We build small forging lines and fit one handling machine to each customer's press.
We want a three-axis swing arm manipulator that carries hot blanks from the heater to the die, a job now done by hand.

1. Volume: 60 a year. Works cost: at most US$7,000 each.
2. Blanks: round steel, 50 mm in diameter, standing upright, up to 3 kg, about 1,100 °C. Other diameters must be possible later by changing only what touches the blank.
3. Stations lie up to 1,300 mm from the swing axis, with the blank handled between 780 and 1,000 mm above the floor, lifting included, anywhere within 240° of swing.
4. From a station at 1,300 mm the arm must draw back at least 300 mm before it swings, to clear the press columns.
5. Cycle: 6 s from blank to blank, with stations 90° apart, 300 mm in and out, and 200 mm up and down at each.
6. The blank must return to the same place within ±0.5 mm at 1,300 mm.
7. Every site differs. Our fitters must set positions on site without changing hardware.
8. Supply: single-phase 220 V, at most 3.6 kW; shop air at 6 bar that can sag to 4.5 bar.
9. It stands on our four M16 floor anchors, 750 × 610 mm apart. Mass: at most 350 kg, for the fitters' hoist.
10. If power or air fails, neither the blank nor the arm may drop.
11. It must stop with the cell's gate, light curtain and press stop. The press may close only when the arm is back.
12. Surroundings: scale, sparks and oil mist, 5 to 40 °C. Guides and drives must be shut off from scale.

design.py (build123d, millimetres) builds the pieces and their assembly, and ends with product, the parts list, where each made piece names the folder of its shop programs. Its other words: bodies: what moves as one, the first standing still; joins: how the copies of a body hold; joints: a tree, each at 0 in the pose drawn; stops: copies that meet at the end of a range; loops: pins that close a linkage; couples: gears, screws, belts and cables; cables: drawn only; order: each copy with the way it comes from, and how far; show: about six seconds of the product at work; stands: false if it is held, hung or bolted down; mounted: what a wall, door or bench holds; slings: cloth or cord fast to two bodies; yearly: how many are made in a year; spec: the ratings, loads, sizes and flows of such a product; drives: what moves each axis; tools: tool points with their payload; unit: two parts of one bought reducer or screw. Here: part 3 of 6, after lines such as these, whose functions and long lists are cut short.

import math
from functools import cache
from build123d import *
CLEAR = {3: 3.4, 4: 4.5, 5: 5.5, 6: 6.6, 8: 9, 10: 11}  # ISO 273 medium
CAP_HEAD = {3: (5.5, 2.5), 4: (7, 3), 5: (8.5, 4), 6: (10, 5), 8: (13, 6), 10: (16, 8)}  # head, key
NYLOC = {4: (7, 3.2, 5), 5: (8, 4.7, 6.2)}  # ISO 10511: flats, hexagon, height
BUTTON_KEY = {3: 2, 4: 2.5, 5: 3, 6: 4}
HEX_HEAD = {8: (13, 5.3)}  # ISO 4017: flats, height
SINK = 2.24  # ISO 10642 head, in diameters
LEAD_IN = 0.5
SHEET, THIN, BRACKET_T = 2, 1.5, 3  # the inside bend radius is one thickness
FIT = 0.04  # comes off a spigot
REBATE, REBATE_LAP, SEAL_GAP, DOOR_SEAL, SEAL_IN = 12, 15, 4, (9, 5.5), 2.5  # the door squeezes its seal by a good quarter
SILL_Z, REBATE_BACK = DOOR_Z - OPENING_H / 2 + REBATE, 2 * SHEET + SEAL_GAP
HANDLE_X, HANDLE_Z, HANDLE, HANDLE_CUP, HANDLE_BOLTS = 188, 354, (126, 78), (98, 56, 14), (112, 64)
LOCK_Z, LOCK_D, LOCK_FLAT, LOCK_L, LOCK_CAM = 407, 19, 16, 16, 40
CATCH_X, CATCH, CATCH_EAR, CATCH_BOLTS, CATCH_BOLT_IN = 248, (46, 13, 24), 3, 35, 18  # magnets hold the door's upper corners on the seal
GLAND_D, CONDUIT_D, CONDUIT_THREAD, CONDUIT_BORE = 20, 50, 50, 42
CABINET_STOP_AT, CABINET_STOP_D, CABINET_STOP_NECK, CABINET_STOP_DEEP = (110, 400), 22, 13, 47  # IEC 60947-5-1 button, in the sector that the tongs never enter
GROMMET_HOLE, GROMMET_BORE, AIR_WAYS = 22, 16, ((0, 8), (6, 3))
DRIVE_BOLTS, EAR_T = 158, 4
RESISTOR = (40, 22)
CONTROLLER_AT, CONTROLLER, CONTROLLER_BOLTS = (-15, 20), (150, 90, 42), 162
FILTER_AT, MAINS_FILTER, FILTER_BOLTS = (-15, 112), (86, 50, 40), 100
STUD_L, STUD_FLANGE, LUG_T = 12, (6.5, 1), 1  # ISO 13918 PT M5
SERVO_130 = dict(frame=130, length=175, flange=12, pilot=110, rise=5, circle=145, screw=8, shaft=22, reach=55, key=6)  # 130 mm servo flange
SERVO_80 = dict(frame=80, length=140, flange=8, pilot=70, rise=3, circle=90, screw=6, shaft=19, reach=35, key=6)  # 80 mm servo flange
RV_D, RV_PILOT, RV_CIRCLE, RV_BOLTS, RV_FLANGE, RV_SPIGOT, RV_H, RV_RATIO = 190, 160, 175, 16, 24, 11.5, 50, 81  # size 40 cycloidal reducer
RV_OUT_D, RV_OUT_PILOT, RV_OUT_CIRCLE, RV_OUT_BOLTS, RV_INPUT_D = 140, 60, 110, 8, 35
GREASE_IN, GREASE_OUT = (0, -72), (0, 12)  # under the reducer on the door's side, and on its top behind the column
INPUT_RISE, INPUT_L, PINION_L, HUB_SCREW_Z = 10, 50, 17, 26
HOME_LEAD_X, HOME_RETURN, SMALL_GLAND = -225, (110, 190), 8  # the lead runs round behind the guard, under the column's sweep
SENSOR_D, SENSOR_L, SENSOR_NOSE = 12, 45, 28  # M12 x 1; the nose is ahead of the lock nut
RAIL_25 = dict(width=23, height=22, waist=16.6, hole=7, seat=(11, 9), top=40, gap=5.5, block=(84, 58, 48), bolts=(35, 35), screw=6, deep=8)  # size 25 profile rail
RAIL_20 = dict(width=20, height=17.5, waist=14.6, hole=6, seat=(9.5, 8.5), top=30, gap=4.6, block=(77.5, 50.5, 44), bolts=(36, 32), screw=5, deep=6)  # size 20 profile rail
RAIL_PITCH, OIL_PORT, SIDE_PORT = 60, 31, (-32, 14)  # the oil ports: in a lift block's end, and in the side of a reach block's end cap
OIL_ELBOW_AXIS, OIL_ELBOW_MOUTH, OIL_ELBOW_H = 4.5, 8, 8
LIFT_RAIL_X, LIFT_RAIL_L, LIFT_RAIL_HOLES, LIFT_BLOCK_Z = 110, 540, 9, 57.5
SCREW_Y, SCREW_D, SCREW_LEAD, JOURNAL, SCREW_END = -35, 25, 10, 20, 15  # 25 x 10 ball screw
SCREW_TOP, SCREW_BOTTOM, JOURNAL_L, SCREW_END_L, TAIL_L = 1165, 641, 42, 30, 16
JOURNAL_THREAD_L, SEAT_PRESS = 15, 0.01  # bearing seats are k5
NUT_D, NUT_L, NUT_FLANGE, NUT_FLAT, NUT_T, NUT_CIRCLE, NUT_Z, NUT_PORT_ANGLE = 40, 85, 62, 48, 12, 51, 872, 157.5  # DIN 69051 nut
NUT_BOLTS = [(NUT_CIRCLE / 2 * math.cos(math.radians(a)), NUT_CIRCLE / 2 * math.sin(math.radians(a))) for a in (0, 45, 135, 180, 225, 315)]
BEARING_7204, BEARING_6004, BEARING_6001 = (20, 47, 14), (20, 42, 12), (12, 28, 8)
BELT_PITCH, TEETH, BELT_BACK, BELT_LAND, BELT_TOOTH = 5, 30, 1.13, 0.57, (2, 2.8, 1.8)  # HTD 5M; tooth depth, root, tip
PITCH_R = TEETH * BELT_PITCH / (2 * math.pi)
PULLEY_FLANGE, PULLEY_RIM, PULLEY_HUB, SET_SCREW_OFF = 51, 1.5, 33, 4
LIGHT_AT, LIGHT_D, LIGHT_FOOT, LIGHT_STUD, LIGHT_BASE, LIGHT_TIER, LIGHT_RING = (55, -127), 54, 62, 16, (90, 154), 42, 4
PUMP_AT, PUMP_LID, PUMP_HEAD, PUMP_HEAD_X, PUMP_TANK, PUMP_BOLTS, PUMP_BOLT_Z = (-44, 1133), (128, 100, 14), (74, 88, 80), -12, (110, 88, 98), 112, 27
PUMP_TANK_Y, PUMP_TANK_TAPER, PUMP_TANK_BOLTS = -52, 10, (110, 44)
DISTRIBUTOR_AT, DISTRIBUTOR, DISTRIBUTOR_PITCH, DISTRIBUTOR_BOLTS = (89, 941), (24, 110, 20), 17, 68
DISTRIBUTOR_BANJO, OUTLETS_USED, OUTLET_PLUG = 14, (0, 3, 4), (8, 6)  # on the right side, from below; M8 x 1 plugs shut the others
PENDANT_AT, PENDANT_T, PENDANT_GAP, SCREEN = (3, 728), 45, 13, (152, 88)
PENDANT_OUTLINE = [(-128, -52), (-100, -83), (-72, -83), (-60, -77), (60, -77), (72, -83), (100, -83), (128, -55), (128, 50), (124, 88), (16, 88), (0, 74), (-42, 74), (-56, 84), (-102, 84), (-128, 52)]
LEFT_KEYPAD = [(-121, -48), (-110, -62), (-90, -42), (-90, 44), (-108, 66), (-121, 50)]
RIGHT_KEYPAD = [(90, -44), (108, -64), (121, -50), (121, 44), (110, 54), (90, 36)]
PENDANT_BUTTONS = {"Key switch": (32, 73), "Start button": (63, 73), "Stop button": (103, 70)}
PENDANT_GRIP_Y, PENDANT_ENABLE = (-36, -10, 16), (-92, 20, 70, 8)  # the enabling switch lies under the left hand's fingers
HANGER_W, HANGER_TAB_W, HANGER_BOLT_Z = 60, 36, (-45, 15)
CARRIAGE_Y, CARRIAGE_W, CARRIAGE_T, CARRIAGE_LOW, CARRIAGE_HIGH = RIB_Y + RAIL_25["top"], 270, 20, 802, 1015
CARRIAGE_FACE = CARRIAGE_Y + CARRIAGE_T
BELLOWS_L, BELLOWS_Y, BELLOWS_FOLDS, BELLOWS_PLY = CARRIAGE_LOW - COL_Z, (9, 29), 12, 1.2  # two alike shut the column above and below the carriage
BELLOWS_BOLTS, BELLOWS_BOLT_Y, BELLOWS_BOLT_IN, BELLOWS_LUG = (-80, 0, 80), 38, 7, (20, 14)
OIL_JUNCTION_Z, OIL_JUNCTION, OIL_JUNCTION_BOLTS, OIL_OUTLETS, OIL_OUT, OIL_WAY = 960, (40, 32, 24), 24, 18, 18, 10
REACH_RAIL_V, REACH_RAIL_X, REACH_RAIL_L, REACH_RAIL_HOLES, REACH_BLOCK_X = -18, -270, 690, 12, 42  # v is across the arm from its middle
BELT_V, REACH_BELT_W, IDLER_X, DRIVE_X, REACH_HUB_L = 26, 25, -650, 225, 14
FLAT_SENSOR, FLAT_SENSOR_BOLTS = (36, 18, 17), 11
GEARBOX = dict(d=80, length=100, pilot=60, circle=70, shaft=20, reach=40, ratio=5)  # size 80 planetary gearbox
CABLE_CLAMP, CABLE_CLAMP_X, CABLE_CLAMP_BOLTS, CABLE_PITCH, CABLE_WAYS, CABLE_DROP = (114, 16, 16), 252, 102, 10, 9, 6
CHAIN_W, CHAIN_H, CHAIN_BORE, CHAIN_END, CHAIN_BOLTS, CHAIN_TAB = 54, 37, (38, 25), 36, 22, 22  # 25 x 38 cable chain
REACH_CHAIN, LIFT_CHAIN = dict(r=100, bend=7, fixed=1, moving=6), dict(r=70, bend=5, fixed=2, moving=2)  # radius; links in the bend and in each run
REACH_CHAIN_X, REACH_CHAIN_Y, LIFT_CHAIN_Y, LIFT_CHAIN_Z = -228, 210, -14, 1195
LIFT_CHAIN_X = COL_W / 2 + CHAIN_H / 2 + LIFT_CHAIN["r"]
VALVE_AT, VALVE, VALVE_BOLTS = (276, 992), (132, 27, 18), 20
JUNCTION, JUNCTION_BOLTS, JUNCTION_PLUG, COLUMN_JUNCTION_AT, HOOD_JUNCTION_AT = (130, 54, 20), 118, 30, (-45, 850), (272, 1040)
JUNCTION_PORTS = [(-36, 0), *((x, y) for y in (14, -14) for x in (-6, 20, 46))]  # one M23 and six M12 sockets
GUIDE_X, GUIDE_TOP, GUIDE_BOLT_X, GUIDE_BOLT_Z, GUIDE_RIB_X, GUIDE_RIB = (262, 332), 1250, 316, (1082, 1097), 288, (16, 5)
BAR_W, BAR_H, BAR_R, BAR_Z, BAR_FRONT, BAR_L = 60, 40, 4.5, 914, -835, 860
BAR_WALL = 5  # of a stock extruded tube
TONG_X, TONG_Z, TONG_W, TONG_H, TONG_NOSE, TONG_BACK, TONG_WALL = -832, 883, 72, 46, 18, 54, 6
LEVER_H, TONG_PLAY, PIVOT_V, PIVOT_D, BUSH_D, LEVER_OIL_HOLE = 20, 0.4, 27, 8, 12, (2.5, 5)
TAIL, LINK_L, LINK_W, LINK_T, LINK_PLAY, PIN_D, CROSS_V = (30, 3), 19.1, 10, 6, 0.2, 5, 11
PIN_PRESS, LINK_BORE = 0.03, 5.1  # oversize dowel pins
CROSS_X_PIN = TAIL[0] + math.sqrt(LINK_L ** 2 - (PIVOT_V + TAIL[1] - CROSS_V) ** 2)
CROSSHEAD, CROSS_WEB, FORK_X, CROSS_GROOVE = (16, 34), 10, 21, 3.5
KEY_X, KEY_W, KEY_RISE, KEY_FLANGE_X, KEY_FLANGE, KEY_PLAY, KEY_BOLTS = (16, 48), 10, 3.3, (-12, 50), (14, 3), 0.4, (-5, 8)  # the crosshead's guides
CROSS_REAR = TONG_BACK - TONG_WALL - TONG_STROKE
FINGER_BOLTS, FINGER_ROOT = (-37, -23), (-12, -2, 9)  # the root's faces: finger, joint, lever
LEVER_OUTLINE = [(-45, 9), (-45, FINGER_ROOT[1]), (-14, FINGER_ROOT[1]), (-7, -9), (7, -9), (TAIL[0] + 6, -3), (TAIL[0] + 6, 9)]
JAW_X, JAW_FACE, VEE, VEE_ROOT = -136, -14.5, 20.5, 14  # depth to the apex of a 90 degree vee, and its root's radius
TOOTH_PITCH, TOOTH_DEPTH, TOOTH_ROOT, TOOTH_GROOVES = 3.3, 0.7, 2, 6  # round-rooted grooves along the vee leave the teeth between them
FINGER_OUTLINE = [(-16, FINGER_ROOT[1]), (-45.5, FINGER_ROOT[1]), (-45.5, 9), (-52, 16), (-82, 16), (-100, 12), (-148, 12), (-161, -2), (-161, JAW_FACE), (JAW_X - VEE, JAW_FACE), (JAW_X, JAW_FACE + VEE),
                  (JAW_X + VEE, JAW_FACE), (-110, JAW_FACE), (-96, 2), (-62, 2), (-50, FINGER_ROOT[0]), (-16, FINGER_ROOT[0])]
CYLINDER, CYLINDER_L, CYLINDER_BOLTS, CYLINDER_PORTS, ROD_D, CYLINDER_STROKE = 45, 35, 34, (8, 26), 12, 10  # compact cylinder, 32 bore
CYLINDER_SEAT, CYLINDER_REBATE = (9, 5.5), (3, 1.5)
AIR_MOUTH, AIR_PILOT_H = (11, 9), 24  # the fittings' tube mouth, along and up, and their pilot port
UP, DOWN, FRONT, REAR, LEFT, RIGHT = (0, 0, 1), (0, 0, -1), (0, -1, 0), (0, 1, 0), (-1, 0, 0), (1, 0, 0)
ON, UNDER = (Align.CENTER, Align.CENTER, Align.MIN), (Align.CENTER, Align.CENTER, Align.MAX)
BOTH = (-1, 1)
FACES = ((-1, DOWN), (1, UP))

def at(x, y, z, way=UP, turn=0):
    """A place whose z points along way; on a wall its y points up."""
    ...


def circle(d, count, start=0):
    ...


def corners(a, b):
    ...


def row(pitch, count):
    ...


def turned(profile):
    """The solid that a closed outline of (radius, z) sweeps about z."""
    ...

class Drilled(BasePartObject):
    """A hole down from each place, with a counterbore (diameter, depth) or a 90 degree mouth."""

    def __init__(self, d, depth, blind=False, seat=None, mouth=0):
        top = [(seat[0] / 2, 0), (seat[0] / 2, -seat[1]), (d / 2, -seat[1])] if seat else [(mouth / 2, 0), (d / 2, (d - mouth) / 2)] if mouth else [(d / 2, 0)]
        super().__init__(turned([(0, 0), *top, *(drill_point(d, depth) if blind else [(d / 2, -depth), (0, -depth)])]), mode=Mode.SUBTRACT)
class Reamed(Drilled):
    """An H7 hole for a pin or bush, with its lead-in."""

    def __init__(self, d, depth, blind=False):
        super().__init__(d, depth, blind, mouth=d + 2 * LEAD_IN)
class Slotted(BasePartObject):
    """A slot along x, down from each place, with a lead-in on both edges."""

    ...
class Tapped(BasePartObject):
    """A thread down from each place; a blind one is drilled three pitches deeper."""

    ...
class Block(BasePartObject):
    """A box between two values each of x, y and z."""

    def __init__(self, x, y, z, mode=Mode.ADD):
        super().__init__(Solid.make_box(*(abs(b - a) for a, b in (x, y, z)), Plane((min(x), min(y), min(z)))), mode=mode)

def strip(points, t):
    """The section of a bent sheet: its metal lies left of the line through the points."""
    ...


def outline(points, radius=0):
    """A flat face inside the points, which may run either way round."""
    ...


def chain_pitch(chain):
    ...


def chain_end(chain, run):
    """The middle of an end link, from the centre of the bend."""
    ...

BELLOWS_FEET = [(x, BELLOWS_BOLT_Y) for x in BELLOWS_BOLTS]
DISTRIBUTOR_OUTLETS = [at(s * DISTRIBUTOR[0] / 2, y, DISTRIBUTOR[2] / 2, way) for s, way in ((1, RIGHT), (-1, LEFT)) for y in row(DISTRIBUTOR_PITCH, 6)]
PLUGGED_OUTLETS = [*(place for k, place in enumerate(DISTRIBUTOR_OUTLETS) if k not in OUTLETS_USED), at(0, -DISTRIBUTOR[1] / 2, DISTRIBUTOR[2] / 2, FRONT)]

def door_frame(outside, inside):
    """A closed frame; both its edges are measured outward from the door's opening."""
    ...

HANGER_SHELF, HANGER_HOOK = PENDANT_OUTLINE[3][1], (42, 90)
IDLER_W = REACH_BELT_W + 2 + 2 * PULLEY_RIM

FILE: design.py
def make_crosshead():
    """Its two grooves run on the guide keys; it is screwed to the rod once they have centred it."""
    length, width = CROSSHEAD
    with BuildPart() as head:
        Block((-length, 0), (-width / 2, width / 2), (-LEVER_H / 2, LEVER_H / 2))
        with Locations(at(-length / 2, -width / 2, 0, FRONT), at(-length / 2, width / 2, 0, REAR)):
            Slotted(LINK_T + LINK_PLAY, (width - CROSS_WEB) / 2, length)
        with Locations(*[at(-length / 2, 0, s * LEVER_H / 2, way) for s, way in FACES]):
            Slotted(KEY_W, CROSS_GROOVE, length)
        with Locations(*[(CROSS_X_PIN - CROSS_REAR, s * CROSS_V, LEVER_H / 2) for s in BOTH]):
            Reamed(PIN_D, LEVER_H)
        with Locations(at(0, 0, 0, RIGHT)):
            Drilled(CLEAR[6], length)
    return head.part


@cache
def make_link():
    with BuildPart() as link:
        with BuildSketch():
            with Locations((LINK_L / 2, 0)):
                SlotCenterToCenter(LINK_L, LINK_W)
        extrude(amount=LINK_T / 2, both=True)
        with Locations(*[at(x, 0, s * LINK_T / 2, way) for x in (0, LINK_L) for s, way in FACES]):
            Reamed(LINK_BORE, LINK_T)
    return link.part


@cache
def make_lever():
    """Its bush and its link's pin are pressed flush, onto a flat anvil."""
    tail = max(x for x, _ in LEVER_OUTLINE)
    with BuildPart() as lever:
        with BuildSketch() as face:
            add(outline(LEVER_OUTLINE))
            for corner in LEVER_OUTLINE[1:7]:
                fillet(face.vertices().sort_by_distance(corner)[0], 3.5)
        extrude(amount=LEVER_H / 2, both=True)
        with Locations(at(tail, 0, 0, RIGHT)):
            Slotted(LINK_T + LINK_PLAY, tail - FORK_X, 2 * LEVER_H)
        for centre, d in (((0, 0), BUSH_D), (TAIL, PIN_D)):
            with Locations(*[at(*centre, s * LEVER_H / 2, way) for s, way in FACES]):
                Reamed(d, LEVER_H)
        with Locations(at(0, FINGER_ROOT[2], 0, REAR)):  # oil for the porous bush
            Drilled(LEVER_OIL_HOLE[0], FINGER_ROOT[2], mouth=LEVER_OIL_HOLE[1])
        with Locations(*[at(x, FINGER_ROOT[2], 0, REAR) for x in FINGER_BOLTS]):
            Drilled(CLEAR[5], FINGER_ROOT[2] - FINGER_ROOT[1], mouth=5 * SINK)
    return lever.part


@cache
def make_finger():
    """Each size of blank has its own pair. This vee shuts on 46.7 mm, so a 50 mm blank holds the piston 2.9 mm off its cap: 155 N a finger at 4.5 bar, 205 N at 6 bar.
    Its hardened teeth lie across the blank and bite through its scale."""
    stand_off, run = TOOTH_ROOT - TOOTH_DEPTH, VEE + 3
    apex = JAW_FACE + VEE - stand_off * math.sqrt(2)
    with BuildPart() as finger:
        with BuildSketch() as face:
            add(outline(FINGER_OUTLINE))
            for k, radius in ((1, 3.5), (5, 3.5), (10, VEE_ROOT), (13, 3.5), (14, 3.5)):  # inside corners
                fillet(face.vertices().sort_by_distance(FINGER_OUTLINE[k])[0], radius)
        extrude(amount=LEVER_H / 2, both=True)
        for z in row(TOOTH_PITCH, TOOTH_GROOVES):
            with BuildLine(Plane.XY.offset(z)) as groove:
                FilletPolyline((JAW_X - run, apex - run), (JAW_X, apex), (JAW_X + run, apex - run), radius=VEE_ROOT - stand_off)
            with BuildSketch(Plane(groove.line @ 0, z_dir=groove.line % 0)):
                Circle(TOOTH_ROOT)
            sweep(mode=Mode.SUBTRACT)
        with Locations(*[at(x, FINGER_ROOT[1], 0, REAR) for x in FINGER_BOLTS]):
            Tapped(5, FINGER_ROOT[1] - FINGER_ROOT[0])
    return finger.part


# ================================================================ bought pieces: fasteners and fittings
def shank(d, length):
    return [(0, -length), (0.42 * d, -length), (d / 2, 0.08 * d - length)]


def hex_socket(z, key, depth):
    return Solid.extrude(Face(Wire.make_polygon([(x, y, z) for x, y in circle(key / math.cos(math.pi / 6), 6)])), (0, 0, -depth))


@cache
def make_screw(standard, d, length):
    """Socket screws: ISO4762 cap, ISO7380 button, ISO10642 countersunk and ISO4026 set."""
    r = d / 2
    if standard == "ISO4762":
        head, key = CAP_HEAD[d]
        profile, top = [(r, 0), (head / 2, 0), (head / 2, 0.9 * d), (head / 2 - 0.1 * d, d), (0, d)], d
    elif standard == "ISO7380":
        head, key, top = 10.5 if d == 6 else 1.9 * d, BUTTON_KEY[d], 0.55 * d
        profile = [(r, 0), (head / 2, 0), (head / 2, 0.15 * top), (0.38 * head, 0.65 * top), (0.21 * head, top), (0, top)]
    elif standard == "ISO10642":
        profile, key, top = [(r, r - SINK * r), (SINK * r, 0), (0, 0)], BUTTON_KEY[d], 0
    else:
        profile, key, top = [(r, 0), (0, 0)], r, 0
    with BuildPart() as screw:
        add(turned(shank(d, length) + profile))
        add(hex_socket(top, key, 0.45 * d), mode=Mode.SUBTRACT)
    return screw.part


@cache
def make_bolt(d, length):
    """ISO4017 hexagon bolt."""
    flats, top = HEX_HEAD[d]
    with BuildPart() as bolt:
        with BuildSketch():
            RegularPolygon(flats / 2, 6, major_radius=False)
        extrude(amount=top)
        add(turned([(0, 0), (flats, 0), (flats / 2 - 0.1, top), (0, top)]), mode=Mode.INTERSECT)
        add(turned([*shank(d, length), (d / 2, 0), (0, 0)]))
    return bolt.part


@cache
def make_bush():
    with BuildPart() as bush:
        Cylinder((BUSH_D + FIT) / 2, LEVER_H)
        Hole((PIVOT_D + 0.05) / 2)
        chamfer(bush.edges().filter_by(GeomType.CIRCLE), LEAD_IN)
    return bush.part


@cache
def make_ring(bore, outside, height):
    """Washers, bushes, seals and bearing rings."""
    with BuildPart() as ring:
        Cylinder(outside / 2, height, align=ON)
        Hole(bore / 2)
    return ring.part


def make_inner_ring(bearing):
    bore, outside, width = bearing
    return make_ring(bore, bore + 0.32 * (outside - bore), width)


def make_outer_ring(bearing):
    bore, outside, width = bearing
    with BuildPart() as ring:
        add(make_ring(bore + 0.32 * (outside - bore) + 0.1, outside, width))
        for z in (0, width - 0.3):  # the seals stand back from the faces
            with Locations((0, 0, z)):
                Cylinder((outside - 0.25 * (outside - bore)) / 2, 0.3, align=ON, mode=Mode.SUBTRACT)
    return ring.part


@cache
def make_nut(d, flats, height):
    with BuildPart() as nut:
        with BuildSketch():
            RegularPolygon(flats / 2, 6, major_radius=False)
            Circle(d / 2, mode=Mode.SUBTRACT)
        extrude(amount=height)
    return nut.part


@cache
def make_nyloc(d):
    flats, hexagon, height = NYLOC[d]
    with BuildPart() as nut:
        add(make_nut(d, flats, hexagon))
        add(make_ring(d, flats - 0.5, height))
    return nut.part


@cache
def make_weld_stud():
    flange, height = STUD_FLANGE
    with BuildPart() as stud:
        add(turned([(0, 0), (flange / 2, 0), (flange / 2, height), (2.5, height), (2.5, STUD_L - LEAD_IN), (2.5 - LEAD_IN, STUD_L), (0, STUD_L)]))
    return stud.part


def make_cable_clamp():
    with BuildPart() as clamp:
        Box(*CABLE_CLAMP, align=UNDER)
        with GridLocations(CABLE_CLAMP_BOLTS, 0, 2, 1):
            Hole(CLEAR[5] / 2)
        with Locations(*[at(x, 0, -CABLE_DROP, FRONT) for x in row(CABLE_PITCH, CABLE_WAYS)]):
            Hole(CABLE_PITCH / 2 - 0.8)
    return clamp.part


@cache
def make_dowel(d, length):
    with BuildPart() as pin:
        Cylinder(d / 2, length, align=ON)
        chamfer(pin.edges().filter_by(GeomType.CIRCLE), 0.4)
    return pin.part


@cache
def make_circlip(groove, outside, thickness):
    with BuildPart() as clip:
        add(make_ring(groove, outside, thickness))
        Block((0, outside), (-1, 1), (0, thickness), mode=Mode.SUBTRACT)
    return clip.part


@cache
def make_buffer(size):
    """A hollow elastomer barrel on a stud, which folds to half its height."""
    d, height, stud, length = size
    rim, hollow = round(0.36 * d), round(0.2 * d)
    with BuildPart() as buffer:
        with BuildSketch(Plane.XZ):
            with BuildLine():
                Polyline((rim, 0), (stud / 2, 0), (stud / 2, -length), (0, -length), (0, hollow), (hollow, hollow), (hollow, height), (rim, height))
                ThreePointArc((rim, height), (d / 2, height / 2), (rim, 0))
            make_face()
        revolve(axis=Axis.Z)
    return buffer.part


@cache
def make_grommet(hole, bore, sheet=SHEET):
    r, lip = hole / 2, hole / 2 + 2
    with BuildPart() as grommet:
        add(turned([(bore / 2, 2), (r + 1, 2), (lip, 0), (r, 0), (r, -sheet), (lip, -sheet), (r + 1, -sheet - 2), (bore / 2, -sheet - 2)]))
    return grommet.part


def make_air_grommet():
    """Its membrane is pierced for the air tube and the pressure switch's lead."""
    with BuildPart() as grommet:
        add(make_grommet(GROMMET_HOLE, GROMMET_BORE))
        Cylinder(GROMMET_BORE / 2, SHEET, align=UNDER)
        for rise, d in AIR_WAYS:
            with Locations((0, rise)):
                Hole(d / 2)
    return grommet.part


@cache
def make_gland():
    with BuildPart() as gland:
        add(make_nut(GLAND_D / 2, 24, 5))
        add(turned([(0, -10), (GLAND_D / 2, -10), (GLAND_D / 2, 0), (11, 5), (11, 15), (8, 20), (0, 20)]))
        Hole(5.1)
    return gland.part


def make_small_gland():
    with BuildPart() as gland:
        add(make_nut(SMALL_GLAND / 2, 12, 4))
        add(turned([(0, -8), (SMALL_GLAND / 2, -8), (SMALL_GLAND / 2, 0), (5.5, 4), (5.5, 11), (4, 14), (0, 14)]))
        Hole(2.1)
    return gland.part


def conduit_collar():
    with BuildPart() as collar:
        add(make_nut(CONDUIT_BORE, 60, 8))
        add(make_ring(CONDUIT_BORE, CONDUIT_THREAD, 12).moved(Pos(0, 0, -12)))
    return collar.part


@cache
def make_conduit_gland():
    with BuildPart() as gland:
        add(conduit_collar())
        add(turned([(CONDUIT_BORE / 2, 8), (30, 8), (30, 30), (28, 34), (CONDUIT_D / 2 + 0.5, 34), (CONDUIT_D / 2 + 0.5, 14), (CONDUIT_BORE / 2, 14)]))
    return gland.part


@cache
def make_sensor():
    """Inductive switch with its lock nut, which bears on z = 0; it senses toward -z."""
    with BuildPart() as sensor:
        with Locations((0, 0, -SENSOR_NOSE)):
            Cylinder(SENSOR_D / 2, SENSOR_L, align=ON)
        add(make_nut(SENSOR_D - 1, 17, 4))
    return sensor.part


@cache
def make_flat_sensor():
    with BuildPart() as sensor:
        Box(*FLAT_SENSOR, align=ON)
        chamfer(sensor.edges().filter_by(Axis.Z), 1.5)
        with Locations(*[(s * FLAT_SENSOR_BOLTS / 2, 0, FLAT_SENSOR[2]) for s in BOTH]):
            Drilled(CLEAR[3], FLAT_SENSOR[2], seat=(6.5, 5))
    return sensor.part


def make_oil_fitting():
    with BuildPart() as fitting:
        add(make_nut(2, 9, 4))
        add(turned([(1, -5), (3, -5), (3, 0), (4, 4), (4, 10), (1, 10)]))
    return fitting.part


def make_oil_elbow(*ways):
    """Metering banjo for 4 mm tube, with a mouth along each way."""
    with BuildPart() as elbow:
        add(turned([(0, -5), (3, -5), (3, 0), (4.5, 0), (4.5, OIL_ELBOW_H), (0, OIL_ELBOW_H)]))
        with Locations(*[at(0, 0, OIL_ELBOW_AXIS, way) for way in ways]):
            Cylinder(3.2, OIL_ELBOW_MOUTH, align=ON)
        add(hex_socket(OIL_ELBOW_H, 4, 2), mode=Mode.SUBTRACT)
    return elbow.part


def make_oil_junction():
    width, height, depth = OIL_JUNCTION
    with BuildPart() as junction:
        Box(*OIL_JUNCTION, align=ON)
        with Locations(*[at(s * width / 2, y, OIL_OUT, way) for s, way in ((-1, LEFT), (1, RIGHT)) for y in row(OIL_OUTLETS, 2)], at(0, height / 2, OIL_OUT, REAR)):
            add(make_nut(2, 9, 8))
        with GridLocations(OIL_JUNCTION_BOLTS, 0, 2, 1):
            Hole(CLEAR[4] / 2)
    return junction.part


@cache
def make_outlet_plug():
    d, length = OUTLET_PLUG
    with BuildPart() as plug:
        with BuildSketch():
            RegularPolygon(5, 6, major_radius=False)
        extrude(amount=7)
        Cylinder(d / 2, length - 1, align=UNDER)
    return plug.part


def make_grease_nipple():
    """DIN 71412 C, its head toward +y."""
    with BuildPart() as nipple:
        with BuildSketch():
            RegularPolygon(4.5, 6, major_radius=False)
        extrude(amount=12.5)
        Cylinder(3, 5.5, align=UNDER)
        with Locations(at(0, 0, 8.5, REAR)):
            add(turned([(0, 0), (2.3, 0), (2.3, 9), (3.25, 10.5), (3.25, 11.5), (2.2, 14), (0, 14)]))
    return nipple.part


def air_banjo(d):
    """A swivel fitting for 6 mm tube, its mouth toward +x, with a port for the 3 mm pilot tube on its top."""
    mouth, axis = AIR_MOUTH
    with BuildPart() as banjo:
        Cylinder(2.5, 4, align=UNDER)
        Cylinder(d / 2, AIR_PILOT_H - 6, align=ON)
        Cylinder(3, AIR_PILOT_H, align=ON)
        with Locations(at(-2, 0, axis, RIGHT)):
            Cylinder(5.2, mouth + 2, align=ON)
    return banjo.part


def make_air_elbow():
    return air_banjo(9)


def make_check_valve():
    """It shuts the air in behind the piston until the opening line's pressure lifts it."""
    return air_banjo(12)


def make_cable_tie(bundle):
    with BuildPart() as tie:
        Cylinder(bundle / 2 + 1, 3.6)
        with Locations((bundle / 2, 0)):
            Box(bundle / 2 + 2, 5, 5, align=(Align.MIN, Align.CENTER, Align.CENTER))
        Hole(bundle / 2)
    return tie.part


# ================================================================ bought pieces: drives and guides
def socket_depths(length):
    """Power and encoder, from the flange."""
    return length / 2, length - length // 5 / 2


def servo_stator(frame, length, flange, pilot, rise, circle, screw, shaft, **_):
    """The flange's face is z = 0; the power and encoder sockets stand on +x."""
    cap, offset = length // 5, circle / 2 * math.sqrt(0.5)
    with BuildPart() as motor:
        with BuildSketch():
            RectangleRounded(frame, frame, 5)
        extrude(amount=cap - length)
        with Locations(*[(x * 1.25, y * 1.25, -flange) for x, y in corners(2 * offset, 2 * offset)]):  # room for the screws and their key
            Box(offset / 2 + 2 * screw, offset / 2 + 2 * screw, length, align=UNDER, mode=Mode.SUBTRACT)
        with Locations((0, 0, -length)):
            Cylinder(frame * 0.44, cap, align=ON)
        chamfer(motor.edges().sort_by(Axis.Z)[0], 3)
        Cylinder(pilot / 2 - 0.01, rise, align=ON)
        with GridLocations(2 * offset, 2 * offset, 2, 2):
            Drilled(CLEAR[screw], flange)
        for z in socket_depths(length):
            Block((frame * 0.4, frame / 2 + 14), (-11, 11), (-z - 11, 11 - z))
        with Locations((0, 0, rise)):
            Drilled(shaft + 0.1, length - cap)
        with Locations((0, 0, -2 * flange)):
            Drilled(frame / 2 + 1, length / 2)
    return motor.part


def servo_rotor(frame, length, flange, rise, shaft, reach, key, **_):
    with BuildPart() as rotor:
        with Locations((0, 0, reach)):
            Cylinder(shaft / 2, reach + length - length // 5 - rise - 0.1, align=UNDER)
        chamfer(rotor.edges().sort_by(Axis.Z)[-1], LEAD_IN)
        with Locations((0, 0, -2 * flange - 0.1)):
            Cylinder(frame / 4, length / 2 - 0.2, align=UNDER)
        Block((0, shaft / 2 + 2.5), (-key / 2, key / 2), (INPUT_RISE + 1, reach - 2))  # DIN 6885 key
        with Locations((0, 0, reach)):
            Drilled(6, 16)
    return rotor.part


def keyway(shaft, key, z):
    return Solid.make_box(shaft / 2 + 2.8, key, z[1] - z[0], Plane((0, -key / 2, z[0])))


def make_reducer_case():
    with BuildPart() as case:
        r, bore = RV_PILOT / 2 - 0.01, RV_OUT_D / 2 + 0.1
        add(turned([(bore, -RV_SPIGOT), (r - 1, -RV_SPIGOT), (r, 1 - RV_SPIGOT), (r, -8), (r - 2.4, -8), (r - 2.4, -4), (r, -4), (r, 0), (RV_D / 2, 0), (RV_D / 2, RV_FLANGE),
                    (r, RV_FLANGE), (r, RV_H - 10), (bore, RV_H - 10), (bore, 20), (bore + 4, 20), (bore + 4, 10), (bore, 10)]))
        with PolarLocations(RV_CIRCLE / 2, RV_BOLTS, 11.25):
            Hole(CLEAR[8] / 2)
    return case.part


def make_reducer_output():
    r, bore = RV_OUT_D / 2, RV_INPUT_D / 2 + 1
    with BuildPart() as output:
        add(turned([(bore, -10), (r, -10), (r, 10.1), (r + 4, 10.1), (r + 4, 19.9), (r, 19.9), (r, RV_H), (RV_OUT_PILOT / 2 - 0.02, RV_H), (RV_OUT_PILOT / 2 - 0.02, RV_H + 7),
                    (RV_OUT_PILOT / 2 - 1, RV_H + 8), (0, RV_H + 8), (0, RV_H - 2), (bore, RV_H - 2)]))
        with Locations(*[(x, y, RV_H) for x, y in circle(RV_OUT_CIRCLE, RV_OUT_BOLTS, 22.5)]):
            Drilled(10, 20)
        with Locations((*GREASE_OUT, RV_H + 8)):
            Drilled(6, 10)
    return output.part


def make_input_gear():
    depth = SERVO_130["reach"] - INPUT_RISE
    with BuildPart() as gear:
        Cylinder(RV_INPUT_D / 2, INPUT_L, align=ON)
        Cylinder(11, INPUT_L + PINION_L, align=ON)
        Cylinder(SERVO_130["shaft"] / 2, depth, align=ON, mode=Mode.SUBTRACT)
        add(keyway(SERVO_130["shaft"], SERVO_130["key"], (0, depth)), mode=Mode.SUBTRACT)
        Hole(CLEAR[6] / 2)
    return gear.part


def make_o_ring():
    with BuildPart() as ring:
        Torus(RV_PILOT / 2 - 1.2, 1.5)
    return ring.part


def rail_section(rail, play):
    w, n, h = rail["width"] / 2 + play, rail["waist"] / 2 + play, rail["height"]
    half = [(w, -play), (w, h * 0.45), (n, h * 0.58), (n, h * 0.68), (w, h * 0.8), (w, h * 0.95 + play), (w - h * 0.05, h + play)]
    return Plane.YZ * outline(half + [(-y, z) for y, z in half[::-1]])


def guide_rail(rail, length, holes):
    with BuildPart() as guide:
        extrude(rail_section(rail, 0), amount=length / 2, both=True)
        with Locations(*[(x, 0, rail["height"]) for x in row(RAIL_PITCH, holes)]):
            Drilled(rail["hole"], rail["height"], seat=rail["seat"])
    return guide.part


def guide_block(rail, oil_port):
    (length, steel, width), gap, top = rail["block"], rail["gap"], rail["top"]
    with BuildPart() as block:
        Block((-steel / 2, steel / 2), (-width / 2, width / 2), (gap, top))
        Block((-length / 2, length / 2), (1 - width / 2, width / 2 - 1), (gap, top - 1.5))  # end caps and wipers
        extrude(rail_section(rail, 0.05), amount=length, both=True, mode=Mode.SUBTRACT)
        with Locations(*[(x, y, top) for x, y in corners(*rail["bolts"])]):
            Drilled(rail["screw"], rail["deep"])
        with Locations(oil_port):
            Drilled(6, 7)
    return block.part


LIFT_BLOCK_PORT = at(RAIL_25["block"][0] / 2, 0, OIL_PORT, RIGHT)
REACH_BLOCK_PORT = at(SIDE_PORT[0], RAIL_20["block"][2] / 2 - 1, SIDE_PORT[1], REAR)


@cache
def make_lift_rail():
    return guide_rail(RAIL_25, LIFT_RAIL_L, LIFT_RAIL_HOLES)


@cache
def make_lift_block():
    return guide_block(RAIL_25, LIFT_BLOCK_PORT)


def make_reach_rail():
    return guide_rail(RAIL_20, REACH_RAIL_L, REACH_RAIL_HOLES)


@cache
def make_reach_block():
    return guide_block(RAIL_20, REACH_BLOCK_PORT)


def make_ball_screw():
    """The shoulder under the fixed bearings is z = 0."""
    low, r, j, end = SCREW_BOTTOM - SCREW_TOP, SCREW_D / 2, JOURNAL / 2, JOURNAL_L + SCREW_END_L
    groove, seat, thread = low - BEARING_6004[2], (JOURNAL + SEAT_PRESS) / 2, JOURNAL_L - JOURNAL_THREAD_L
    with BuildPart() as screw:
        add(turned([(0, low - TAIL_L), (j - LEAD_IN, low - TAIL_L), (j, low - TAIL_L + LEAD_IN), (j, groove - 1.3), (j - 0.5, groove - 1.3), (j - 0.5, groove), (seat, groove), (seat, low), (r, low),
                    (r, 0), (seat, 0), (seat, thread), (j, thread), (j, JOURNAL_L), (SCREW_END / 2, JOURNAL_L), (SCREW_END / 2, end - LEAD_IN), (SCREW_END / 2 - LEAD_IN, end), (0, end)]))
        Block((0, SCREW_END / 2 + 2), (-2.5, 2.5), (JOURNAL_L + 4, end - 3))  # DIN 6885 key
    return screw.part


NUT_PORT = Rot(0, 0, NUT_PORT_ANGLE) * at(NUT_FLANGE / 2, 0, -NUT_T / 2, RIGHT)


def make_ball_nut():
    with BuildPart() as nut:
        Cylinder(NUT_FLANGE / 2, NUT_T, align=UNDER)
        Box(NUT_FLANGE, NUT_FLAT, NUT_T, align=UNDER, mode=Mode.INTERSECT)
        Cylinder(NUT_D / 2 - 0.01, NUT_L - NUT_T, align=ON)
        chamfer(nut.edges().sort_by(Axis.Z)[-1], 0.8)
        Hole(SCREW_D / 2 + 0.2)
        with Locations(*NUT_BOLTS):
            Drilled(CLEAR[6], NUT_T)
        with Locations(NUT_PORT):
            Drilled(6, 8)
    return nut.part


def make_lock_nut():
    with BuildPart() as nut:
        add(make_ring(JOURNAL, 32, 12))
        with Locations((0, 0, 4)):
            with PolarLocations(16, 4):
                Box(4, 4, 8, align=ON, mode=Mode.SUBTRACT)
    return nut.part


def pulley_teeth(width, flanged=True):
    """A toothed drum about the middle of its belt; a groove lies on +y."""
    depth, root, tip = BELT_TOOTH
    r = PITCH_R - BELT_LAND
    with BuildPart() as drum:
        with BuildSketch():
            Circle(r)
            with PolarLocations(r, TEETH, 90):
                Polygon((0.5, root / 2 + 0.3), (-depth - 0.2, tip / 2 + 0.1), (-depth - 0.2, -tip / 2 - 0.1), (0.5, -root / 2 - 0.3), align=None, mode=Mode.SUBTRACT)
        extrude(amount=width / 2 + 1 + PULLEY_RIM, both=True)
        if flanged:
            with Locations(*[(0, 0, s * (width / 2 + 1 + PULLEY_RIM / 2)) for s in BOTH]):
                Cylinder(PULLEY_FLANGE / 2, PULLEY_RIM)
    return drum.part


def hub_end(width, hub):
    return width / 2 + 1 + PULLEY_RIM + hub


def timing_pulley(width, hub, bore, key, flanged=True):
    low = -hub_end(width, hub)
    with BuildPart() as pulley:
        add(pulley_teeth(width, flanged))
        with Locations((0, 0, low)):
            Cylinder(PULLEY_HUB / 2, hub, align=ON)
        Hole(bore / 2)
        add(keyway(bore, key, (low, -low)), mode=Mode.SUBTRACT)
        with Locations(at(0, PULLEY_HUB / 2, -hub_end(width, SET_SCREW_OFF), REAR)):
            Drilled(5, PULLEY_HUB / 2)
    return pulley.part


def make_idler():
    bore, outside, width = BEARING_6001
    with BuildPart() as idler:
        add(pulley_teeth(REACH_BELT_W))
        Hole(outside / 2 - 2)
        with Locations(at(0, 0, IDLER_W / 2), at(0, 0, -IDLER_W / 2, DOWN)):
            Drilled(outside - 0.02, width)
    return idler.part


def timing_belt(centres, width, phase=0):
    """Round pulleys at the origin and at x = centres; the first tooth lies phase along the +y run."""
    depth, root, tip = BELT_TOOTH
    wrap = math.pi * PITCH_R

    def point(s, h):
        s, r = s % (2 * (centres + wrap)), PITCH_R + h
        if s < centres:
            return s, r, -width / 2
        if s < centres + wrap:
            return centres + r * math.sin((s - centres) / PITCH_R), r * math.cos((s - centres) / PITCH_R), -width / 2
        x, y, z = point(s - centres - wrap, h)
        return centres - x, -y, z

    tooth = ((-root / 2, -BELT_LAND), (-tip / 2, -BELT_LAND - depth), (tip / 2, -BELT_LAND - depth), (root / 2, -BELT_LAND))
    teeth = Wire.make_polygon([point(phase + k * BELT_PITCH + u, h) for k in range(round(2 * centres / BELT_PITCH) + TEETH) for u, h in tooth])
    back = (Pos(centres / 2, 0, -width / 2) * SlotCenterToCenter(centres, 2 * (PITCH_R + BELT_BACK))).wire()
    with BuildPart() as belt:
        extrude(Face(back, [teeth]), amount=width, dir=UP)
    return belt.part


GEARBOX_STAGE, GEARBOX_FLANGE = 55, 18


def make_gearbox_case():
    """The output face is z = 0, the motor's seat z = -length."""
    length = GEARBOX["length"]
    with BuildPart() as case:
        Cylinder(GEARBOX["d"] / 2 - 0.2, length, align=UNDER)
        Cylinder(GEARBOX["pilot"] / 2 - 0.01, 3, align=ON)
        with BuildSketch(Plane.XY.offset(-length)):
            RectangleRounded(SERVO_80["frame"], SERVO_80["frame"], 5)
        extrude(amount=GEARBOX_FLANGE)
        Hole(GEARBOX["shaft"] / 2 + 0.05)
        with Locations((0, 0, -20)):
            Drilled(50.2, length - 20)
        with PolarLocations(GEARBOX["circle"] / 2, 4, 45):
            Drilled(6, 12)
        with Locations(at(0, 0, -length, DOWN)):
            Drilled(SERVO_80["pilot"], SERVO_80["rise"] + 1)
            with PolarLocations(SERVO_80["circle"] / 2, 4, 45):
                Drilled(6, 15)
        with Locations(at(GEARBOX["d"] / 2, 0, HUB_SCREW_Z - length, RIGHT)):  # the key's way to the hub's screw
            Drilled(8, GEARBOX["d"] / 2)
    return case.part


def make_gearbox_output():
    with BuildPart() as output:
        with Locations((0, 0, -GEARBOX_STAGE)):
            Cylinder(GEARBOX["shaft"] / 2, GEARBOX_STAGE + GEARBOX["reach"], align=ON)
            Cylinder(25, GEARBOX_STAGE - 20.1, align=ON)
        chamfer(output.edges().sort_by(Axis.Z)[-1], LEAD_IN)
        Block((0, GEARBOX["shaft"] / 2 + 2.5), (-3, 3), (6, GEARBOX["reach"] - 3))  # DIN 6885 key
        with Locations((0, 0, GEARBOX["reach"])):  # DIN 332 centre thread
            Drilled(6, 16)
    return output.part


def make_gearbox_input():
    with BuildPart() as hub:
        with Locations((0, 0, INPUT_RISE)):
            Cylinder(20, GEARBOX["length"] - GEARBOX_STAGE - INPUT_RISE - 0.2, align=ON)
        Cylinder(SERVO_80["shaft"] / 2, SERVO_80["reach"] + 2, align=ON, mode=Mode.SUBTRACT)
        add(keyway(SERVO_80["shaft"], SERVO_80["key"], (0, SERVO_80["reach"])), mode=Mode.SUBTRACT)
        with Locations(at(0, 20, HUB_SCREW_Z, REAR)):
            Drilled(6, 20)
    return hub.part


def chain_bracket_link(*holes):
    with BuildPart() as end:
        Box(CHAIN_END, CHAIN_W, CHAIN_H)
        Box(CHAIN_END, *CHAIN_BORE, mode=Mode.SUBTRACT)
        for place, depth in holes:
            with Locations(place):
                Drilled(5, depth)
    return end.part


CHAIN_FLOOR_HOLES = [at(0, y, -CHAIN_H / 2, DOWN) for y in row(CHAIN_BOLTS, 2)]
CHAIN_SIDE_HOLES = [at(LIFT_CHAIN_Z - chain_end(LIFT_CHAIN, "moving") - z, -CHAIN_W / 2, GUIDE_BOLT_X - LIFT_CHAIN_X - LIFT_CHAIN["r"], FRONT) for z in GUIDE_BOLT_Z]
CHAIN_FLOOR, CHAIN_SIDE = (CHAIN_H - CHAIN_BORE[1]) / 2, (CHAIN_W - CHAIN_BORE[0]) / 2


def make_reach_chain_end():
    return chain_bracket_link(*[(place, CHAIN_FLOOR) for place in CHAIN_FLOOR_HOLES])


def make_lift_chain_end():
    return chain_bracket_link(*[(place, CHAIN_SIDE) for place in CHAIN_SIDE_HOLES])


def cable_chain(chain):
    """The bend's centre is the origin and both runs point to +x: the fixed one on -z, the moving one on +z."""
    r, pitch = chain["r"], chain_pitch(chain)
    pivots = [Vector(k * pitch, -r) for k in range(chain["fixed"], 0, -1)]
    pivots += [Vector(0, -r).rotate(Axis.Z, -180 * k / chain["bend"]) for k in range(chain["bend"] + 1)]
    pivots += [Vector(k * pitch, r) for k in range(1, chain["moving"] + 1)]
    wide, high = CHAIN_BORE
    with BuildPart() as links:
        for k, (a, b) in enumerate(zip(pivots, pivots[1:])):
            link = Plane.XZ * Location((a + b) / 2, math.degrees(math.atan2((b - a).Y, (b - a).X)))
            inset = 0.3 + 0.5 * (k % 2)  # inner and outer links alternate
            for s in BOTH:
                with BuildSketch(link * Pos(0, 0, s * (wide + CHAIN_W) / 4)):
                    SlotCenterToCenter(pitch, CHAIN_H - 2 * inset)
                extrude(amount=(CHAIN_W - wide) / 4 - inset, both=True)
            with Locations(*[link * Pos(0, s * (high / 2 + 3)) for s in BOTH]):
                Box(pitch / 2, 3, wide + 4)
        with Locations((chain_end(chain, "moving"), 0, r), (chain_end(chain, "fixed"), 0, -r)):
            Box(CHAIN_END, CHAIN_W, CHAIN_H, mode=Mode.SUBTRACT)
        with Locations((chain_end(chain, "fixed"), 0, -r)):
            add(chain_bracket_link())
        with Locations(*[at(p.X, s * CHAIN_W / 2, p.Y, way) for p in pivots[1:-1] for s, way in ((-1, FRONT), (1, REAR))]):
            Drilled(13, 2.5)
    return links.part


def make_reach_chain():
    with BuildPart() as chain:
        add(cable_chain(REACH_CHAIN))
        with Locations((chain_end(REACH_CHAIN, "fixed"), 0, -REACH_CHAIN["r"])):
            with Locations(*CHAIN_FLOOR_HOLES):
                Drilled(5, CHAIN_FLOOR)
    return chain.part

def make_lift_chain():
    floor, start = -LIFT_CHAIN["r"] - CHAIN_H / 2, chain_end(LIFT_CHAIN, "fixed") + CHAIN_END / 2
    with BuildPart() as chain:
        add(cable_chain(LIFT_CHAIN))
        Block((start, start + CHAIN_TAB), (-CHAIN_BORE[0] / 2, CHAIN_BORE[0] / 2), (floor, floor + 3))
        with Locations(*[(start + CHAIN_TAB / 2, y, floor + 3) for y in row(CHAIN_BOLTS, 2)]):
            Drilled(CLEAR[5], 3)
    return chain.part


@cache
def make_bellows():
    """Its fixed flange lies on z = 0; the other one lies against the carriage's edge, with three lugs on its face."""
    (near, far), (lug, high), span = BELLOWS_Y, BELLOWS_LUG, row(CARRIAGE_W, 2)
    half_fold = (BELLOWS_L - 2 * SHEET) / (2 * BELLOWS_FOLDS)
    creases = [(far - BELLOWS_PLY if k % 2 else near, SHEET + k * half_fold) for k in range(2 * BELLOWS_FOLDS + 1)]
    with BuildPart() as bellows:
        extrude(Plane.YZ * outline([*creases, *[(y + BELLOWS_PLY, z) for y, z in creases[::-1]]]), amount=CARRIAGE_W / 2, both=True)
        for z in (0, BELLOWS_L - SHEET):
            Block(span, BELLOWS_Y, (z, z + SHEET))
        for x in BELLOWS_BOLTS:
            lugs = (x - lug / 2, x + lug / 2)
            Block(lugs, (far, BELLOWS_BOLT_Y + BELLOWS_BOLT_IN), (0, SHEET))
            Block(lugs, (far, CARRIAGE_FACE), (BELLOWS_L - SHEET, BELLOWS_L))
            Block(lugs, (CARRIAGE_FACE, CARRIAGE_FACE + SHEET), (BELLOWS_L - SHEET, BELLOWS_L + high))
        with Locations(*[(x, y, SHEET) for x, y in BELLOWS_FEET], *[at(x, CARRIAGE_FACE + SHEET, BELLOWS_L + BELLOWS_BOLT_IN, REAR) for x in BELLOWS_BOLTS]):
            Drilled(CLEAR[4], SHEET)
    return bellows.part


def make_cylinder_body():
    """The rod's end of the body is z = 0; the ports face -y."""
    with BuildPart() as body:
        with BuildSketch():
            Rectangle(CYLINDER, CYLINDER)
            with Locations(*corners(CYLINDER - CYLINDER_REBATE[0], CYLINDER - CYLINDER_REBATE[1])):
                Rectangle(*CYLINDER_REBATE, mode=Mode.SUBTRACT)
            with Locations(*corners(CYLINDER - 3, 19)):  # grooves for the position switches
                Rectangle(3, 4, mode=Mode.SUBTRACT)
        extrude(amount=-CYLINDER_L)
        Drilled(ROD_D + 0.1, 10)
        with Locations((0, 0, -10)):
            Drilled(32, CYLINDER_STROKE + 8.2)
        with Locations(*[at(x, y, -CYLINDER_L, DOWN) for x, y in corners(CYLINDER_BOLTS, CYLINDER_BOLTS)]):
            Drilled(CLEAR[5], CYLINDER_L, seat=CYLINDER_SEAT)
        with Locations(*[at(0, -CYLINDER / 2, -z, FRONT) for z in CYLINDER_PORTS]):
            Drilled(5, 5)
    return body.part


def make_cylinder_rod():
    tip = TONG_BACK - CROSS_REAR
    with BuildPart() as rod:
        add(turned([(0, -18.1), (15.95, -18.1), (15.95, -10.1), (ROD_D / 2, -10.1), (ROD_D / 2, tip), (3, tip), (3, tip - 13), (0, tip - 13)]))
    return rod.part


def make_tube_plug():
    """Pressed from steel, since it faces the hot blank; its sprung skirt grips the tube."""
    wide, high = BAR_W - 2 * BAR_WALL + FIT, BAR_H - 2 * BAR_WALL + FIT
    with BuildPart() as plug:
        with BuildSketch():
            RectangleRounded(BAR_W, BAR_H, BAR_R)
        extrude(amount=3)
        with BuildSketch():
            RectangleRounded(wide, high, 2)
        extrude(amount=-14)
        with BuildSketch(Plane.XY.offset(2.2)):
            RectangleRounded(wide - 1.6, high - 1.6, 1.2)
        extrude(amount=-17, mode=Mode.SUBTRACT)
    return plug.part


@cache
def make_junction_box():
    """A potted distribution box, with its leads' plugs in their sockets."""
    with BuildPart() as box:
        Box(*JUNCTION, align=ON)
        fillet(box.edges().filter_by(Axis.Z), 4)
        for ports, d in ((JUNCTION_PORTS[:1], 24), (JUNCTION_PORTS[1:], 15)):
            with Locations(*[(x, y, JUNCTION[2]) for x, y in ports]):
                Cylinder(d / 2, JUNCTION_PLUG, align=ON)
        with GridLocations(JUNCTION_BOLTS, 0, 2, 1):
            Hole(CLEAR[4] / 2)
    return box.part


def make_valve():
    length, width, height = VALVE
    with BuildPart() as valve:
        Box(length - 76, width, height, align=ON)
        Box(length, width - 5, height - 3, align=ON)
        with Locations(*[(s * (length / 2 - 14), 0, height - 3) for s in BOTH]):  # coil plugs
            Box(20, 16, 18, align=ON)
        with Locations(*[at(s * VALVE_BOLTS / 2, 0, 0, DOWN) for s in BOTH]):
            Drilled(4, 9)
        with Locations(*[(x, 0, height) for x in row(16, 3)]):  # push-in ports
            Cylinder(5.5, 10, align=ON)
    return valve.part


# ================================================================ bought pieces: on the column
def make_pump_body():
    """The middle of the lid's rear lower edge is the origin."""
    (width, depth, lid), (head_w, head_d, head_h) = PUMP_LID, PUMP_HEAD
    with BuildPart() as pump:
        Block((-width / 2, width / 2), (-depth, 0), (0, lid))
        fillet(pump.edges().filter_by(Axis.Z).group_by(Axis.Y)[0], 10)
        Block((-width / 2, width / 2), (-5, 0), (lid, PUMP_BOLT_Z + 10))
        with BuildSketch(Plane.YZ.offset(PUMP_HEAD_X)) as side:
            add(outline([(2 - depth, lid), (head_d - depth + 2, lid), (head_d - depth + 2, lid + head_h), (2 - depth, lid + head_h)]))
            fillet(side.vertices().group_by(Axis.Y)[-1], 4)
        extrude(amount=head_w / 2, both=True)
        for z in ((40, 84), (lid + 4, 37)):  # the key panel, and the wiring cover below it
            Block((PUMP_HEAD_X - 31, PUMP_HEAD_X + 31), (2 - depth, 3 - depth), z, mode=Mode.SUBTRACT)
        with Locations(at(PUMP_HEAD_X - head_w / 2, -55, 64, LEFT)):  # lead gland
            Cylinder(9, 22, align=ON)
            with Locations((0, 0, 22)):
                Drilled(6.2, 20)
        with Locations((width / 2 - 12, -depth + 14, lid)):  # outlet
            Cylinder(5, 12, align=ON)
        with Locations((width / 2 - 20, -50, lid)):  # the gauge's stem
            Cylinder(4, 30, align=ON)
        with Locations(at(width / 2 - 20, -40, lid + 47, FRONT)):
            Cylinder(18.5, 20, align=ON)
            with Locations((0, 0, 20)):  # the glass lies behind the bezel
                Drilled(32, 2)
        with Locations(*[(x, PUMP_TANK_Y + y, lid) for x, y in corners(*PUMP_TANK_BOLTS)]):  # the tank's screws
            Cylinder(4, 3, align=ON)
        with Locations((PUMP_HEAD_X, -depth / 2), (-width / 4, -depth / 2)):  # pump leg and level switch
            Cylinder(7, PUMP_TANK[2] - 12, align=UNDER)
        with Locations(*[at(s * PUMP_BOLTS / 2, -5, PUMP_BOLT_Z, FRONT) for s in BOTH]):
            Drilled(CLEAR[5], 5)
    return pump.part


def make_pump_panel():
    with BuildPart() as face:
        Box(62, 44, 1, align=ON)
        with Locations(*[(x, 10, 1) for x in row(27, 2)]):  # running time and pause
            Box(23, 16, 0.6, align=ON)
        with Locations(*[(x, -10, 1) for x in row(13, 4)]):
            Cylinder(4, 1.2, align=ON)
    return face.part


def make_pump_tank():
    width, depth, height = PUMP_TANK
    taper = PUMP_TANK_TAPER
    with BuildPart() as tank:
        for x, y in corners(*PUMP_TANK_BOLTS):  # the screws' bosses run out down its sides
            for z, inset, r in ((0, 0, 7), (12 - height, taper / 2, 2)):
                with BuildSketch(Plane.XY.offset(z)):
                    with Locations((x - math.copysign(inset, x), y)):
                        Circle(r)
            loft()
        for wall, mode in ((0, Mode.ADD), (2.5, Mode.SUBTRACT)):
            for z, less in ((0, 0), (wall - height, taper)):
                with BuildSketch(Plane.XY.offset(z)):
                    RectangleRounded(width - less - 2 * wall, depth - less - 2 * wall, 12 - wall)
            loft(mode=mode)
        with Locations((0, -depth / 4, -height)):  # drain
            Cylinder(7, 5, align=UNDER)
    return tank.part


def make_distributor():
    width, height, depth = DISTRIBUTOR
    with BuildPart() as block:
        Box(width, height, depth, align=ON)
        chamfer(block.edges().filter_by(Axis.Y).group_by(Axis.Z)[-1], 1.5)
        with Locations(*[DISTRIBUTOR_OUTLETS[k] for k in OUTLETS_USED]):
            add(make_nut(2, 10, 8))
        with Locations(*PLUGGED_OUTLETS):
            Drilled(*OUTLET_PLUG)
        with Locations((0, height / 2, depth / 2)):  # the inlet's banjo and its bolt
            Box(13, DISTRIBUTOR_BANJO, 13, align=(Align.CENTER, Align.MIN, Align.CENTER))
            with Locations((0, DISTRIBUTOR_BANJO / 2, 6.5)):
                add(make_nut(4, 10, 5))
        with Locations(*[at(0, y, 0, DOWN) for y in row(DISTRIBUTOR_BOLTS, 2)]):
            Drilled(4, 10)
    return block.part


def make_light_base():
    r, (low, high) = LIGHT_D / 2, LIGHT_BASE
    with BuildPart() as base:
        add(turned([(4, -12), (LIGHT_STUD / 2, -12), (LIGHT_STUD / 2, 0), (LIGHT_FOOT / 2, 0), (LIGHT_FOOT / 2, 5), (17, 6), (13, 14), (12, 34), (10, 70), (10, low), (r - 4, low), (r, low + 4),
                    (r, high - 9), (r - 0.6, high - 8.5), (r, high - 8), (r, high), (0, high), (0, low), (4, low)]))
        with BuildSketch(Plane.XZ):  # folding joint
            with Locations((0, 54)):
                RectangleRounded(34, 42, 9)
        extrude(amount=15, both=True)
        with Locations(at(0, -15, 56, FRONT)):
            Cylinder(6, 3, align=ON)
        Cylinder(4, low, align=ON, mode=Mode.SUBTRACT)
        with Locations(at(0, -r, low + 18, FRONT)):  # the case's screw, sunk
            Drilled(7, 3)
    return base.part


@cache
def make_light_lens():
    return make_ring(LIGHT_D - 5, LIGHT_D, LIGHT_TIER - LIGHT_RING)


@cache
def make_light_ring():
    """Each ring carries the LEDs of the tier below it."""
    with BuildPart() as ring:
        Cylinder(LIGHT_D / 2, LIGHT_RING, align=ON)
        Cylinder(8, LIGHT_TIER - LIGHT_RING, align=UNDER)
    return ring.part


def make_light_cap():
    with BuildPart() as cap:
        Cylinder(LIGHT_D / 2 - 1, LIGHT_RING, align=ON)
        fillet(cap.edges().sort_by(Axis.Z)[-1], 3)
    return cap.part


def make_pendant_case():
    """Its back is z = 0."""
    with BuildPart() as case:
        extrude(outline(PENDANT_OUTLINE, 10), amount=PENDANT_T)
        chamfer(case.edges().group_by(Axis.Z)[-1], 4)
        chamfer(case.edges().group_by(Axis.Z)[0], 6)
        with BuildSketch(Plane.XY.offset(PENDANT_T)):
            RectangleRounded(*SCREEN, 2)
        extrude(amount=-4, mode=Mode.SUBTRACT)
        for pad in (LEFT_KEYPAD, RIGHT_KEYPAD):
            extrude(Pos(0, 0, PENDANT_T) * outline(pad, 3), amount=-1, mode=Mode.SUBTRACT)
        with Locations((-66, 72, PENDANT_T)):  # thumb hollow
            Cylinder(14, 2, align=UNDER, mode=Mode.SUBTRACT)
        with Locations(Location((*PENDANT_LEAD, PENDANT_T / 2)) * Rot(0, 0, PENDANT_LEAD_ANGLE) * Rot(0, 90, 0)):  # lead's strain relief
            Box(30, 36, 26)
            Cone(10, 7, 50, align=ON)
            with Locations(*[(0, 0, z) for z in range(18, 48, 6)]):
                add(make_ring(12, 24, 1.5), mode=Mode.SUBTRACT)
            with Locations(at(0, -18, 5, FRONT)):
                Cylinder(4, 4, align=ON)
        with Locations(*[(s * PENDANT_OUTLINE[7][0], y, PENDANT_T / 2) for s in BOTH for y in PENDANT_GRIP_Y]):
            Box(3, 2, PENDANT_T, mode=Mode.SUBTRACT)
        with BuildSketch(Plane.XY.offset(PENDANT_T)):  # the key's bezel
            with Locations(PENDANT_BUTTONS["Key switch"]):
                RectangleRounded(22, 21, 2)
                Circle(9.2, mode=Mode.SUBTRACT)
        extrude(amount=3)
        with BuildSketch(Plane.XY.offset(12)):  # eye for a hand strap
            with Locations((6, 80)):
                RectangleRounded(26, 22, 6)
                RectangleRounded(16, 12, 2, mode=Mode.SUBTRACT)
        extrude(amount=10)
        with BuildSketch():
            with Locations((PENDANT_ENABLE[0], 0)):
                RectangleRounded(*PENDANT_ENABLE[1:3], 6)
        extrude(amount=-PENDANT_ENABLE[3])
        Block((-HANGER_W / 2 - 7, HANGER_W / 2 + 7), (HANGER_HOOK[0], HANGER_HOOK[0] + 22), (-9, 0))  # loop for the hanger's tongue
        Block((-HANGER_W / 2 - 1, HANGER_W / 2 + 1), (HANGER_HOOK[0], HANGER_HOOK[1]), (-5, 0), mode=Mode.SUBTRACT)
    return case.part


PENDANT_LEAD, PENDANT_LEAD_ANGLE = (-112, -66), 235


def make_pendant_screen():
    with BuildPart() as screen:
        with BuildSketch():
            RectangleRounded(*SCREEN, 2)
        extrude(amount=1)
    return screen.part


def keypad(pad, x, rows, y):
    with BuildPart() as keys:
        extrude(outline(pad, 3), amount=1.5)
        with Locations((x, y, 1.5)):
            with GridLocations(13, 13, 2, rows):
                Box(10, 10, 1, align=ON)
    return keys.part


def make_left_keypad():
    return keypad(LEFT_KEYPAD, -105, 7, 0)


def make_right_keypad():
    with BuildPart() as keys:
        add(keypad(RIGHT_KEYPAD, 105, 4, -20))
        with Locations((105, 9, 1.5)):  # the bar under the hand wheel
            Box(23, 4, 1, align=ON)
    return keys.part


def make_knob(d, height, neck):
    with BuildPart() as knob:
        add(turned([(0, 0), (neck / 2, 0), (neck / 2, height / 3), (d / 2, height / 3 + 1), (d / 2, height - 2), (d / 2 - 2, height), (0, height)]))
    return knob.part


# ================================================================ bought pieces: cabinet
@cache
def make_handle():
    width, height, depth = HANDLE_CUP
    with BuildPart() as handle:
        with BuildSketch():
            RectangleRounded(*HANDLE, 4)
        extrude(amount=2)
        with BuildSketch():
            RectangleRounded(width, height, 4)
        extrude(amount=-depth)
        with BuildSketch(Plane.XY.offset(2)):
            RectangleRounded(width - 3, height - 3, 3)
        extrude(amount=-depth - 0.5, mode=Mode.SUBTRACT)
        with BuildSketch(Plane.XY.offset(2)):  # the folding bail, laid flat
            with Locations((0, 2)):
                RectangleRounded(width - 14, height - 14, 6)
            with Locations((0, 10)):
                RectangleRounded(width - 30, height - 14, 3, mode=Mode.SUBTRACT)
            with Locations((0, height / 2 - 7)):
                Rectangle(width - 2, 12)
        extrude(amount=-6)
        with GridLocations(*HANDLE_BOLTS, 2, 2):
            Hole(CLEAR[4] / 2)
    return handle.part


def make_lock_barrel():
    with BuildPart() as barrel:
        Cylinder(LOCK_D / 2, LOCK_L, align=UNDER)
        Box(LOCK_FLAT, LOCK_D, LOCK_L, align=UNDER, mode=Mode.INTERSECT)
        add(turned([(0, 0), (14, 0), (14, 2), (11, 5), (8, 5), (8, 3), (0, 3)]))
        Block((-1, 1), (-4, 4), (-6, 3), mode=Mode.SUBTRACT)
    return barrel.part


def make_lock_cam():
    reach = -REBATE_BACK - 2
    with BuildPart() as cam:
        extrude(Plane.YZ * strip([(-8, -LOCK_L - 2), (18, -LOCK_L - 2), (24, reach), (LOCK_CAM, reach)], 2), amount=8, both=True)
    return cam.part


def make_door_seal():
    """Drawn at its free height; the door presses into it."""
    with BuildPart() as seal:
        extrude(door_frame(-SEAL_IN, -SEAL_IN - DOOR_SEAL[0]), amount=DOOR_SEAL[1])
    return seal.part


@cache
def make_door_catch():
    """Its poles are z = 0, and its ears lie against y = 0."""
    length, height, depth = CATCH
    with BuildPart() as catch:
        Block((-length / 2, length / 2), (-CATCH_EAR, 0), (-depth, -10))
        Block((5 - CATCH_BOLTS / 2, CATCH_BOLTS / 2 - 5), (-height, 0), (-depth, -1))
        with Locations(*[(0, y - height / 2, -1) for y in row(7, 2)]):
            Box(CATCH_BOLTS - 14, 1.5, 1, align=ON)
        with Locations(*[at(x, 0, -CATCH_BOLT_IN, REAR) for x in row(CATCH_BOLTS, 2)]):
            Drilled(CLEAR[4], CATCH_EAR)
    return catch.part


def make_cabinet_stop():
    with BuildPart() as button:
        add(turned([(0, -CABINET_STOP_NECK), (CABINET_STOP_D / 2, -CABINET_STOP_NECK), (CABINET_STOP_D / 2, 0), (14.75, 0), (14.75, 11), (9, 11), (9, 20), (20, 20), (20, 39), (0, 39)]))
        fillet(button.edges().filter_by(GeomType.CIRCLE).sort_by(Axis.Z)[-1], 9)
    return button.part


def make_stop_contacts():
    with BuildPart() as contacts:
        Box(29.5, 29.5, 6, align=UNDER)
        with GridLocations(10, 0, 2, 1):
            Box(9.7, 38, CABINET_STOP_DEEP - CABINET_STOP_NECK, align=UNDER)
    return contacts.part


def with_ears(width, height, depth, span, upright):
    """A case on a foot plate."""
    with BuildPart() as case:
        Box(width, height, depth, align=ON)
        Box(*((width, span + 10) if upright else (span + 10, height)), EAR_T, align=ON)
        with Locations(*[(0, s * span / 2) if upright else (s * span / 2, 0) for s in BOTH]):
            Hole(CLEAR[4] / 2)
    return case.part


DRIVE_BODY_H, SOCKET_H = DRIVE_BOLTS - 14, 8
DRIVE_SOCKETS = {"supply": 48, "bus": 18, "encoder": -14, "motor": -48}


@cache
def make_servo_drive(size):
    width, depth = size
    with BuildPart() as drive:
        add(with_ears(width, DRIVE_BODY_H, depth, DRIVE_BOLTS, True))
        with Locations(*[(width / 2 - 6, 0, z) for z in range(16, depth - 30, 14)]):  # cooling fins
            Box(12, DRIVE_BODY_H, 8, mode=Mode.SUBTRACT)
        with Locations(*[(0, y, depth) for y in DRIVE_SOCKETS.values()]):
            Box(18, 24, SOCKET_H, align=ON)
    return drive.part


def make_resistor():
    with BuildPart() as resistor:
        add(with_ears(RESISTOR[0], DRIVE_BODY_H, RESISTOR[1], DRIVE_BOLTS, True))
        with Locations(*[(x, 0, RESISTOR[1]) for x in row(7, 5)]):
            Box(3, DRIVE_BODY_H, 2, align=UNDER, mode=Mode.SUBTRACT)
    return resistor.part


def make_controller():
    width, height, depth = CONTROLLER
    with BuildPart() as controller:
        add(with_ears(width, height, depth, CONTROLLER_BOLTS, False))
        with Locations(*[(0, s * (height / 2 - 10), depth) for s in BOTH]):
            Box(width - 14, 12, SOCKET_H, align=ON)
    return controller.part


def make_mains_filter():
    return with_ears(*MAINS_FILTER, FILTER_BOLTS, False)
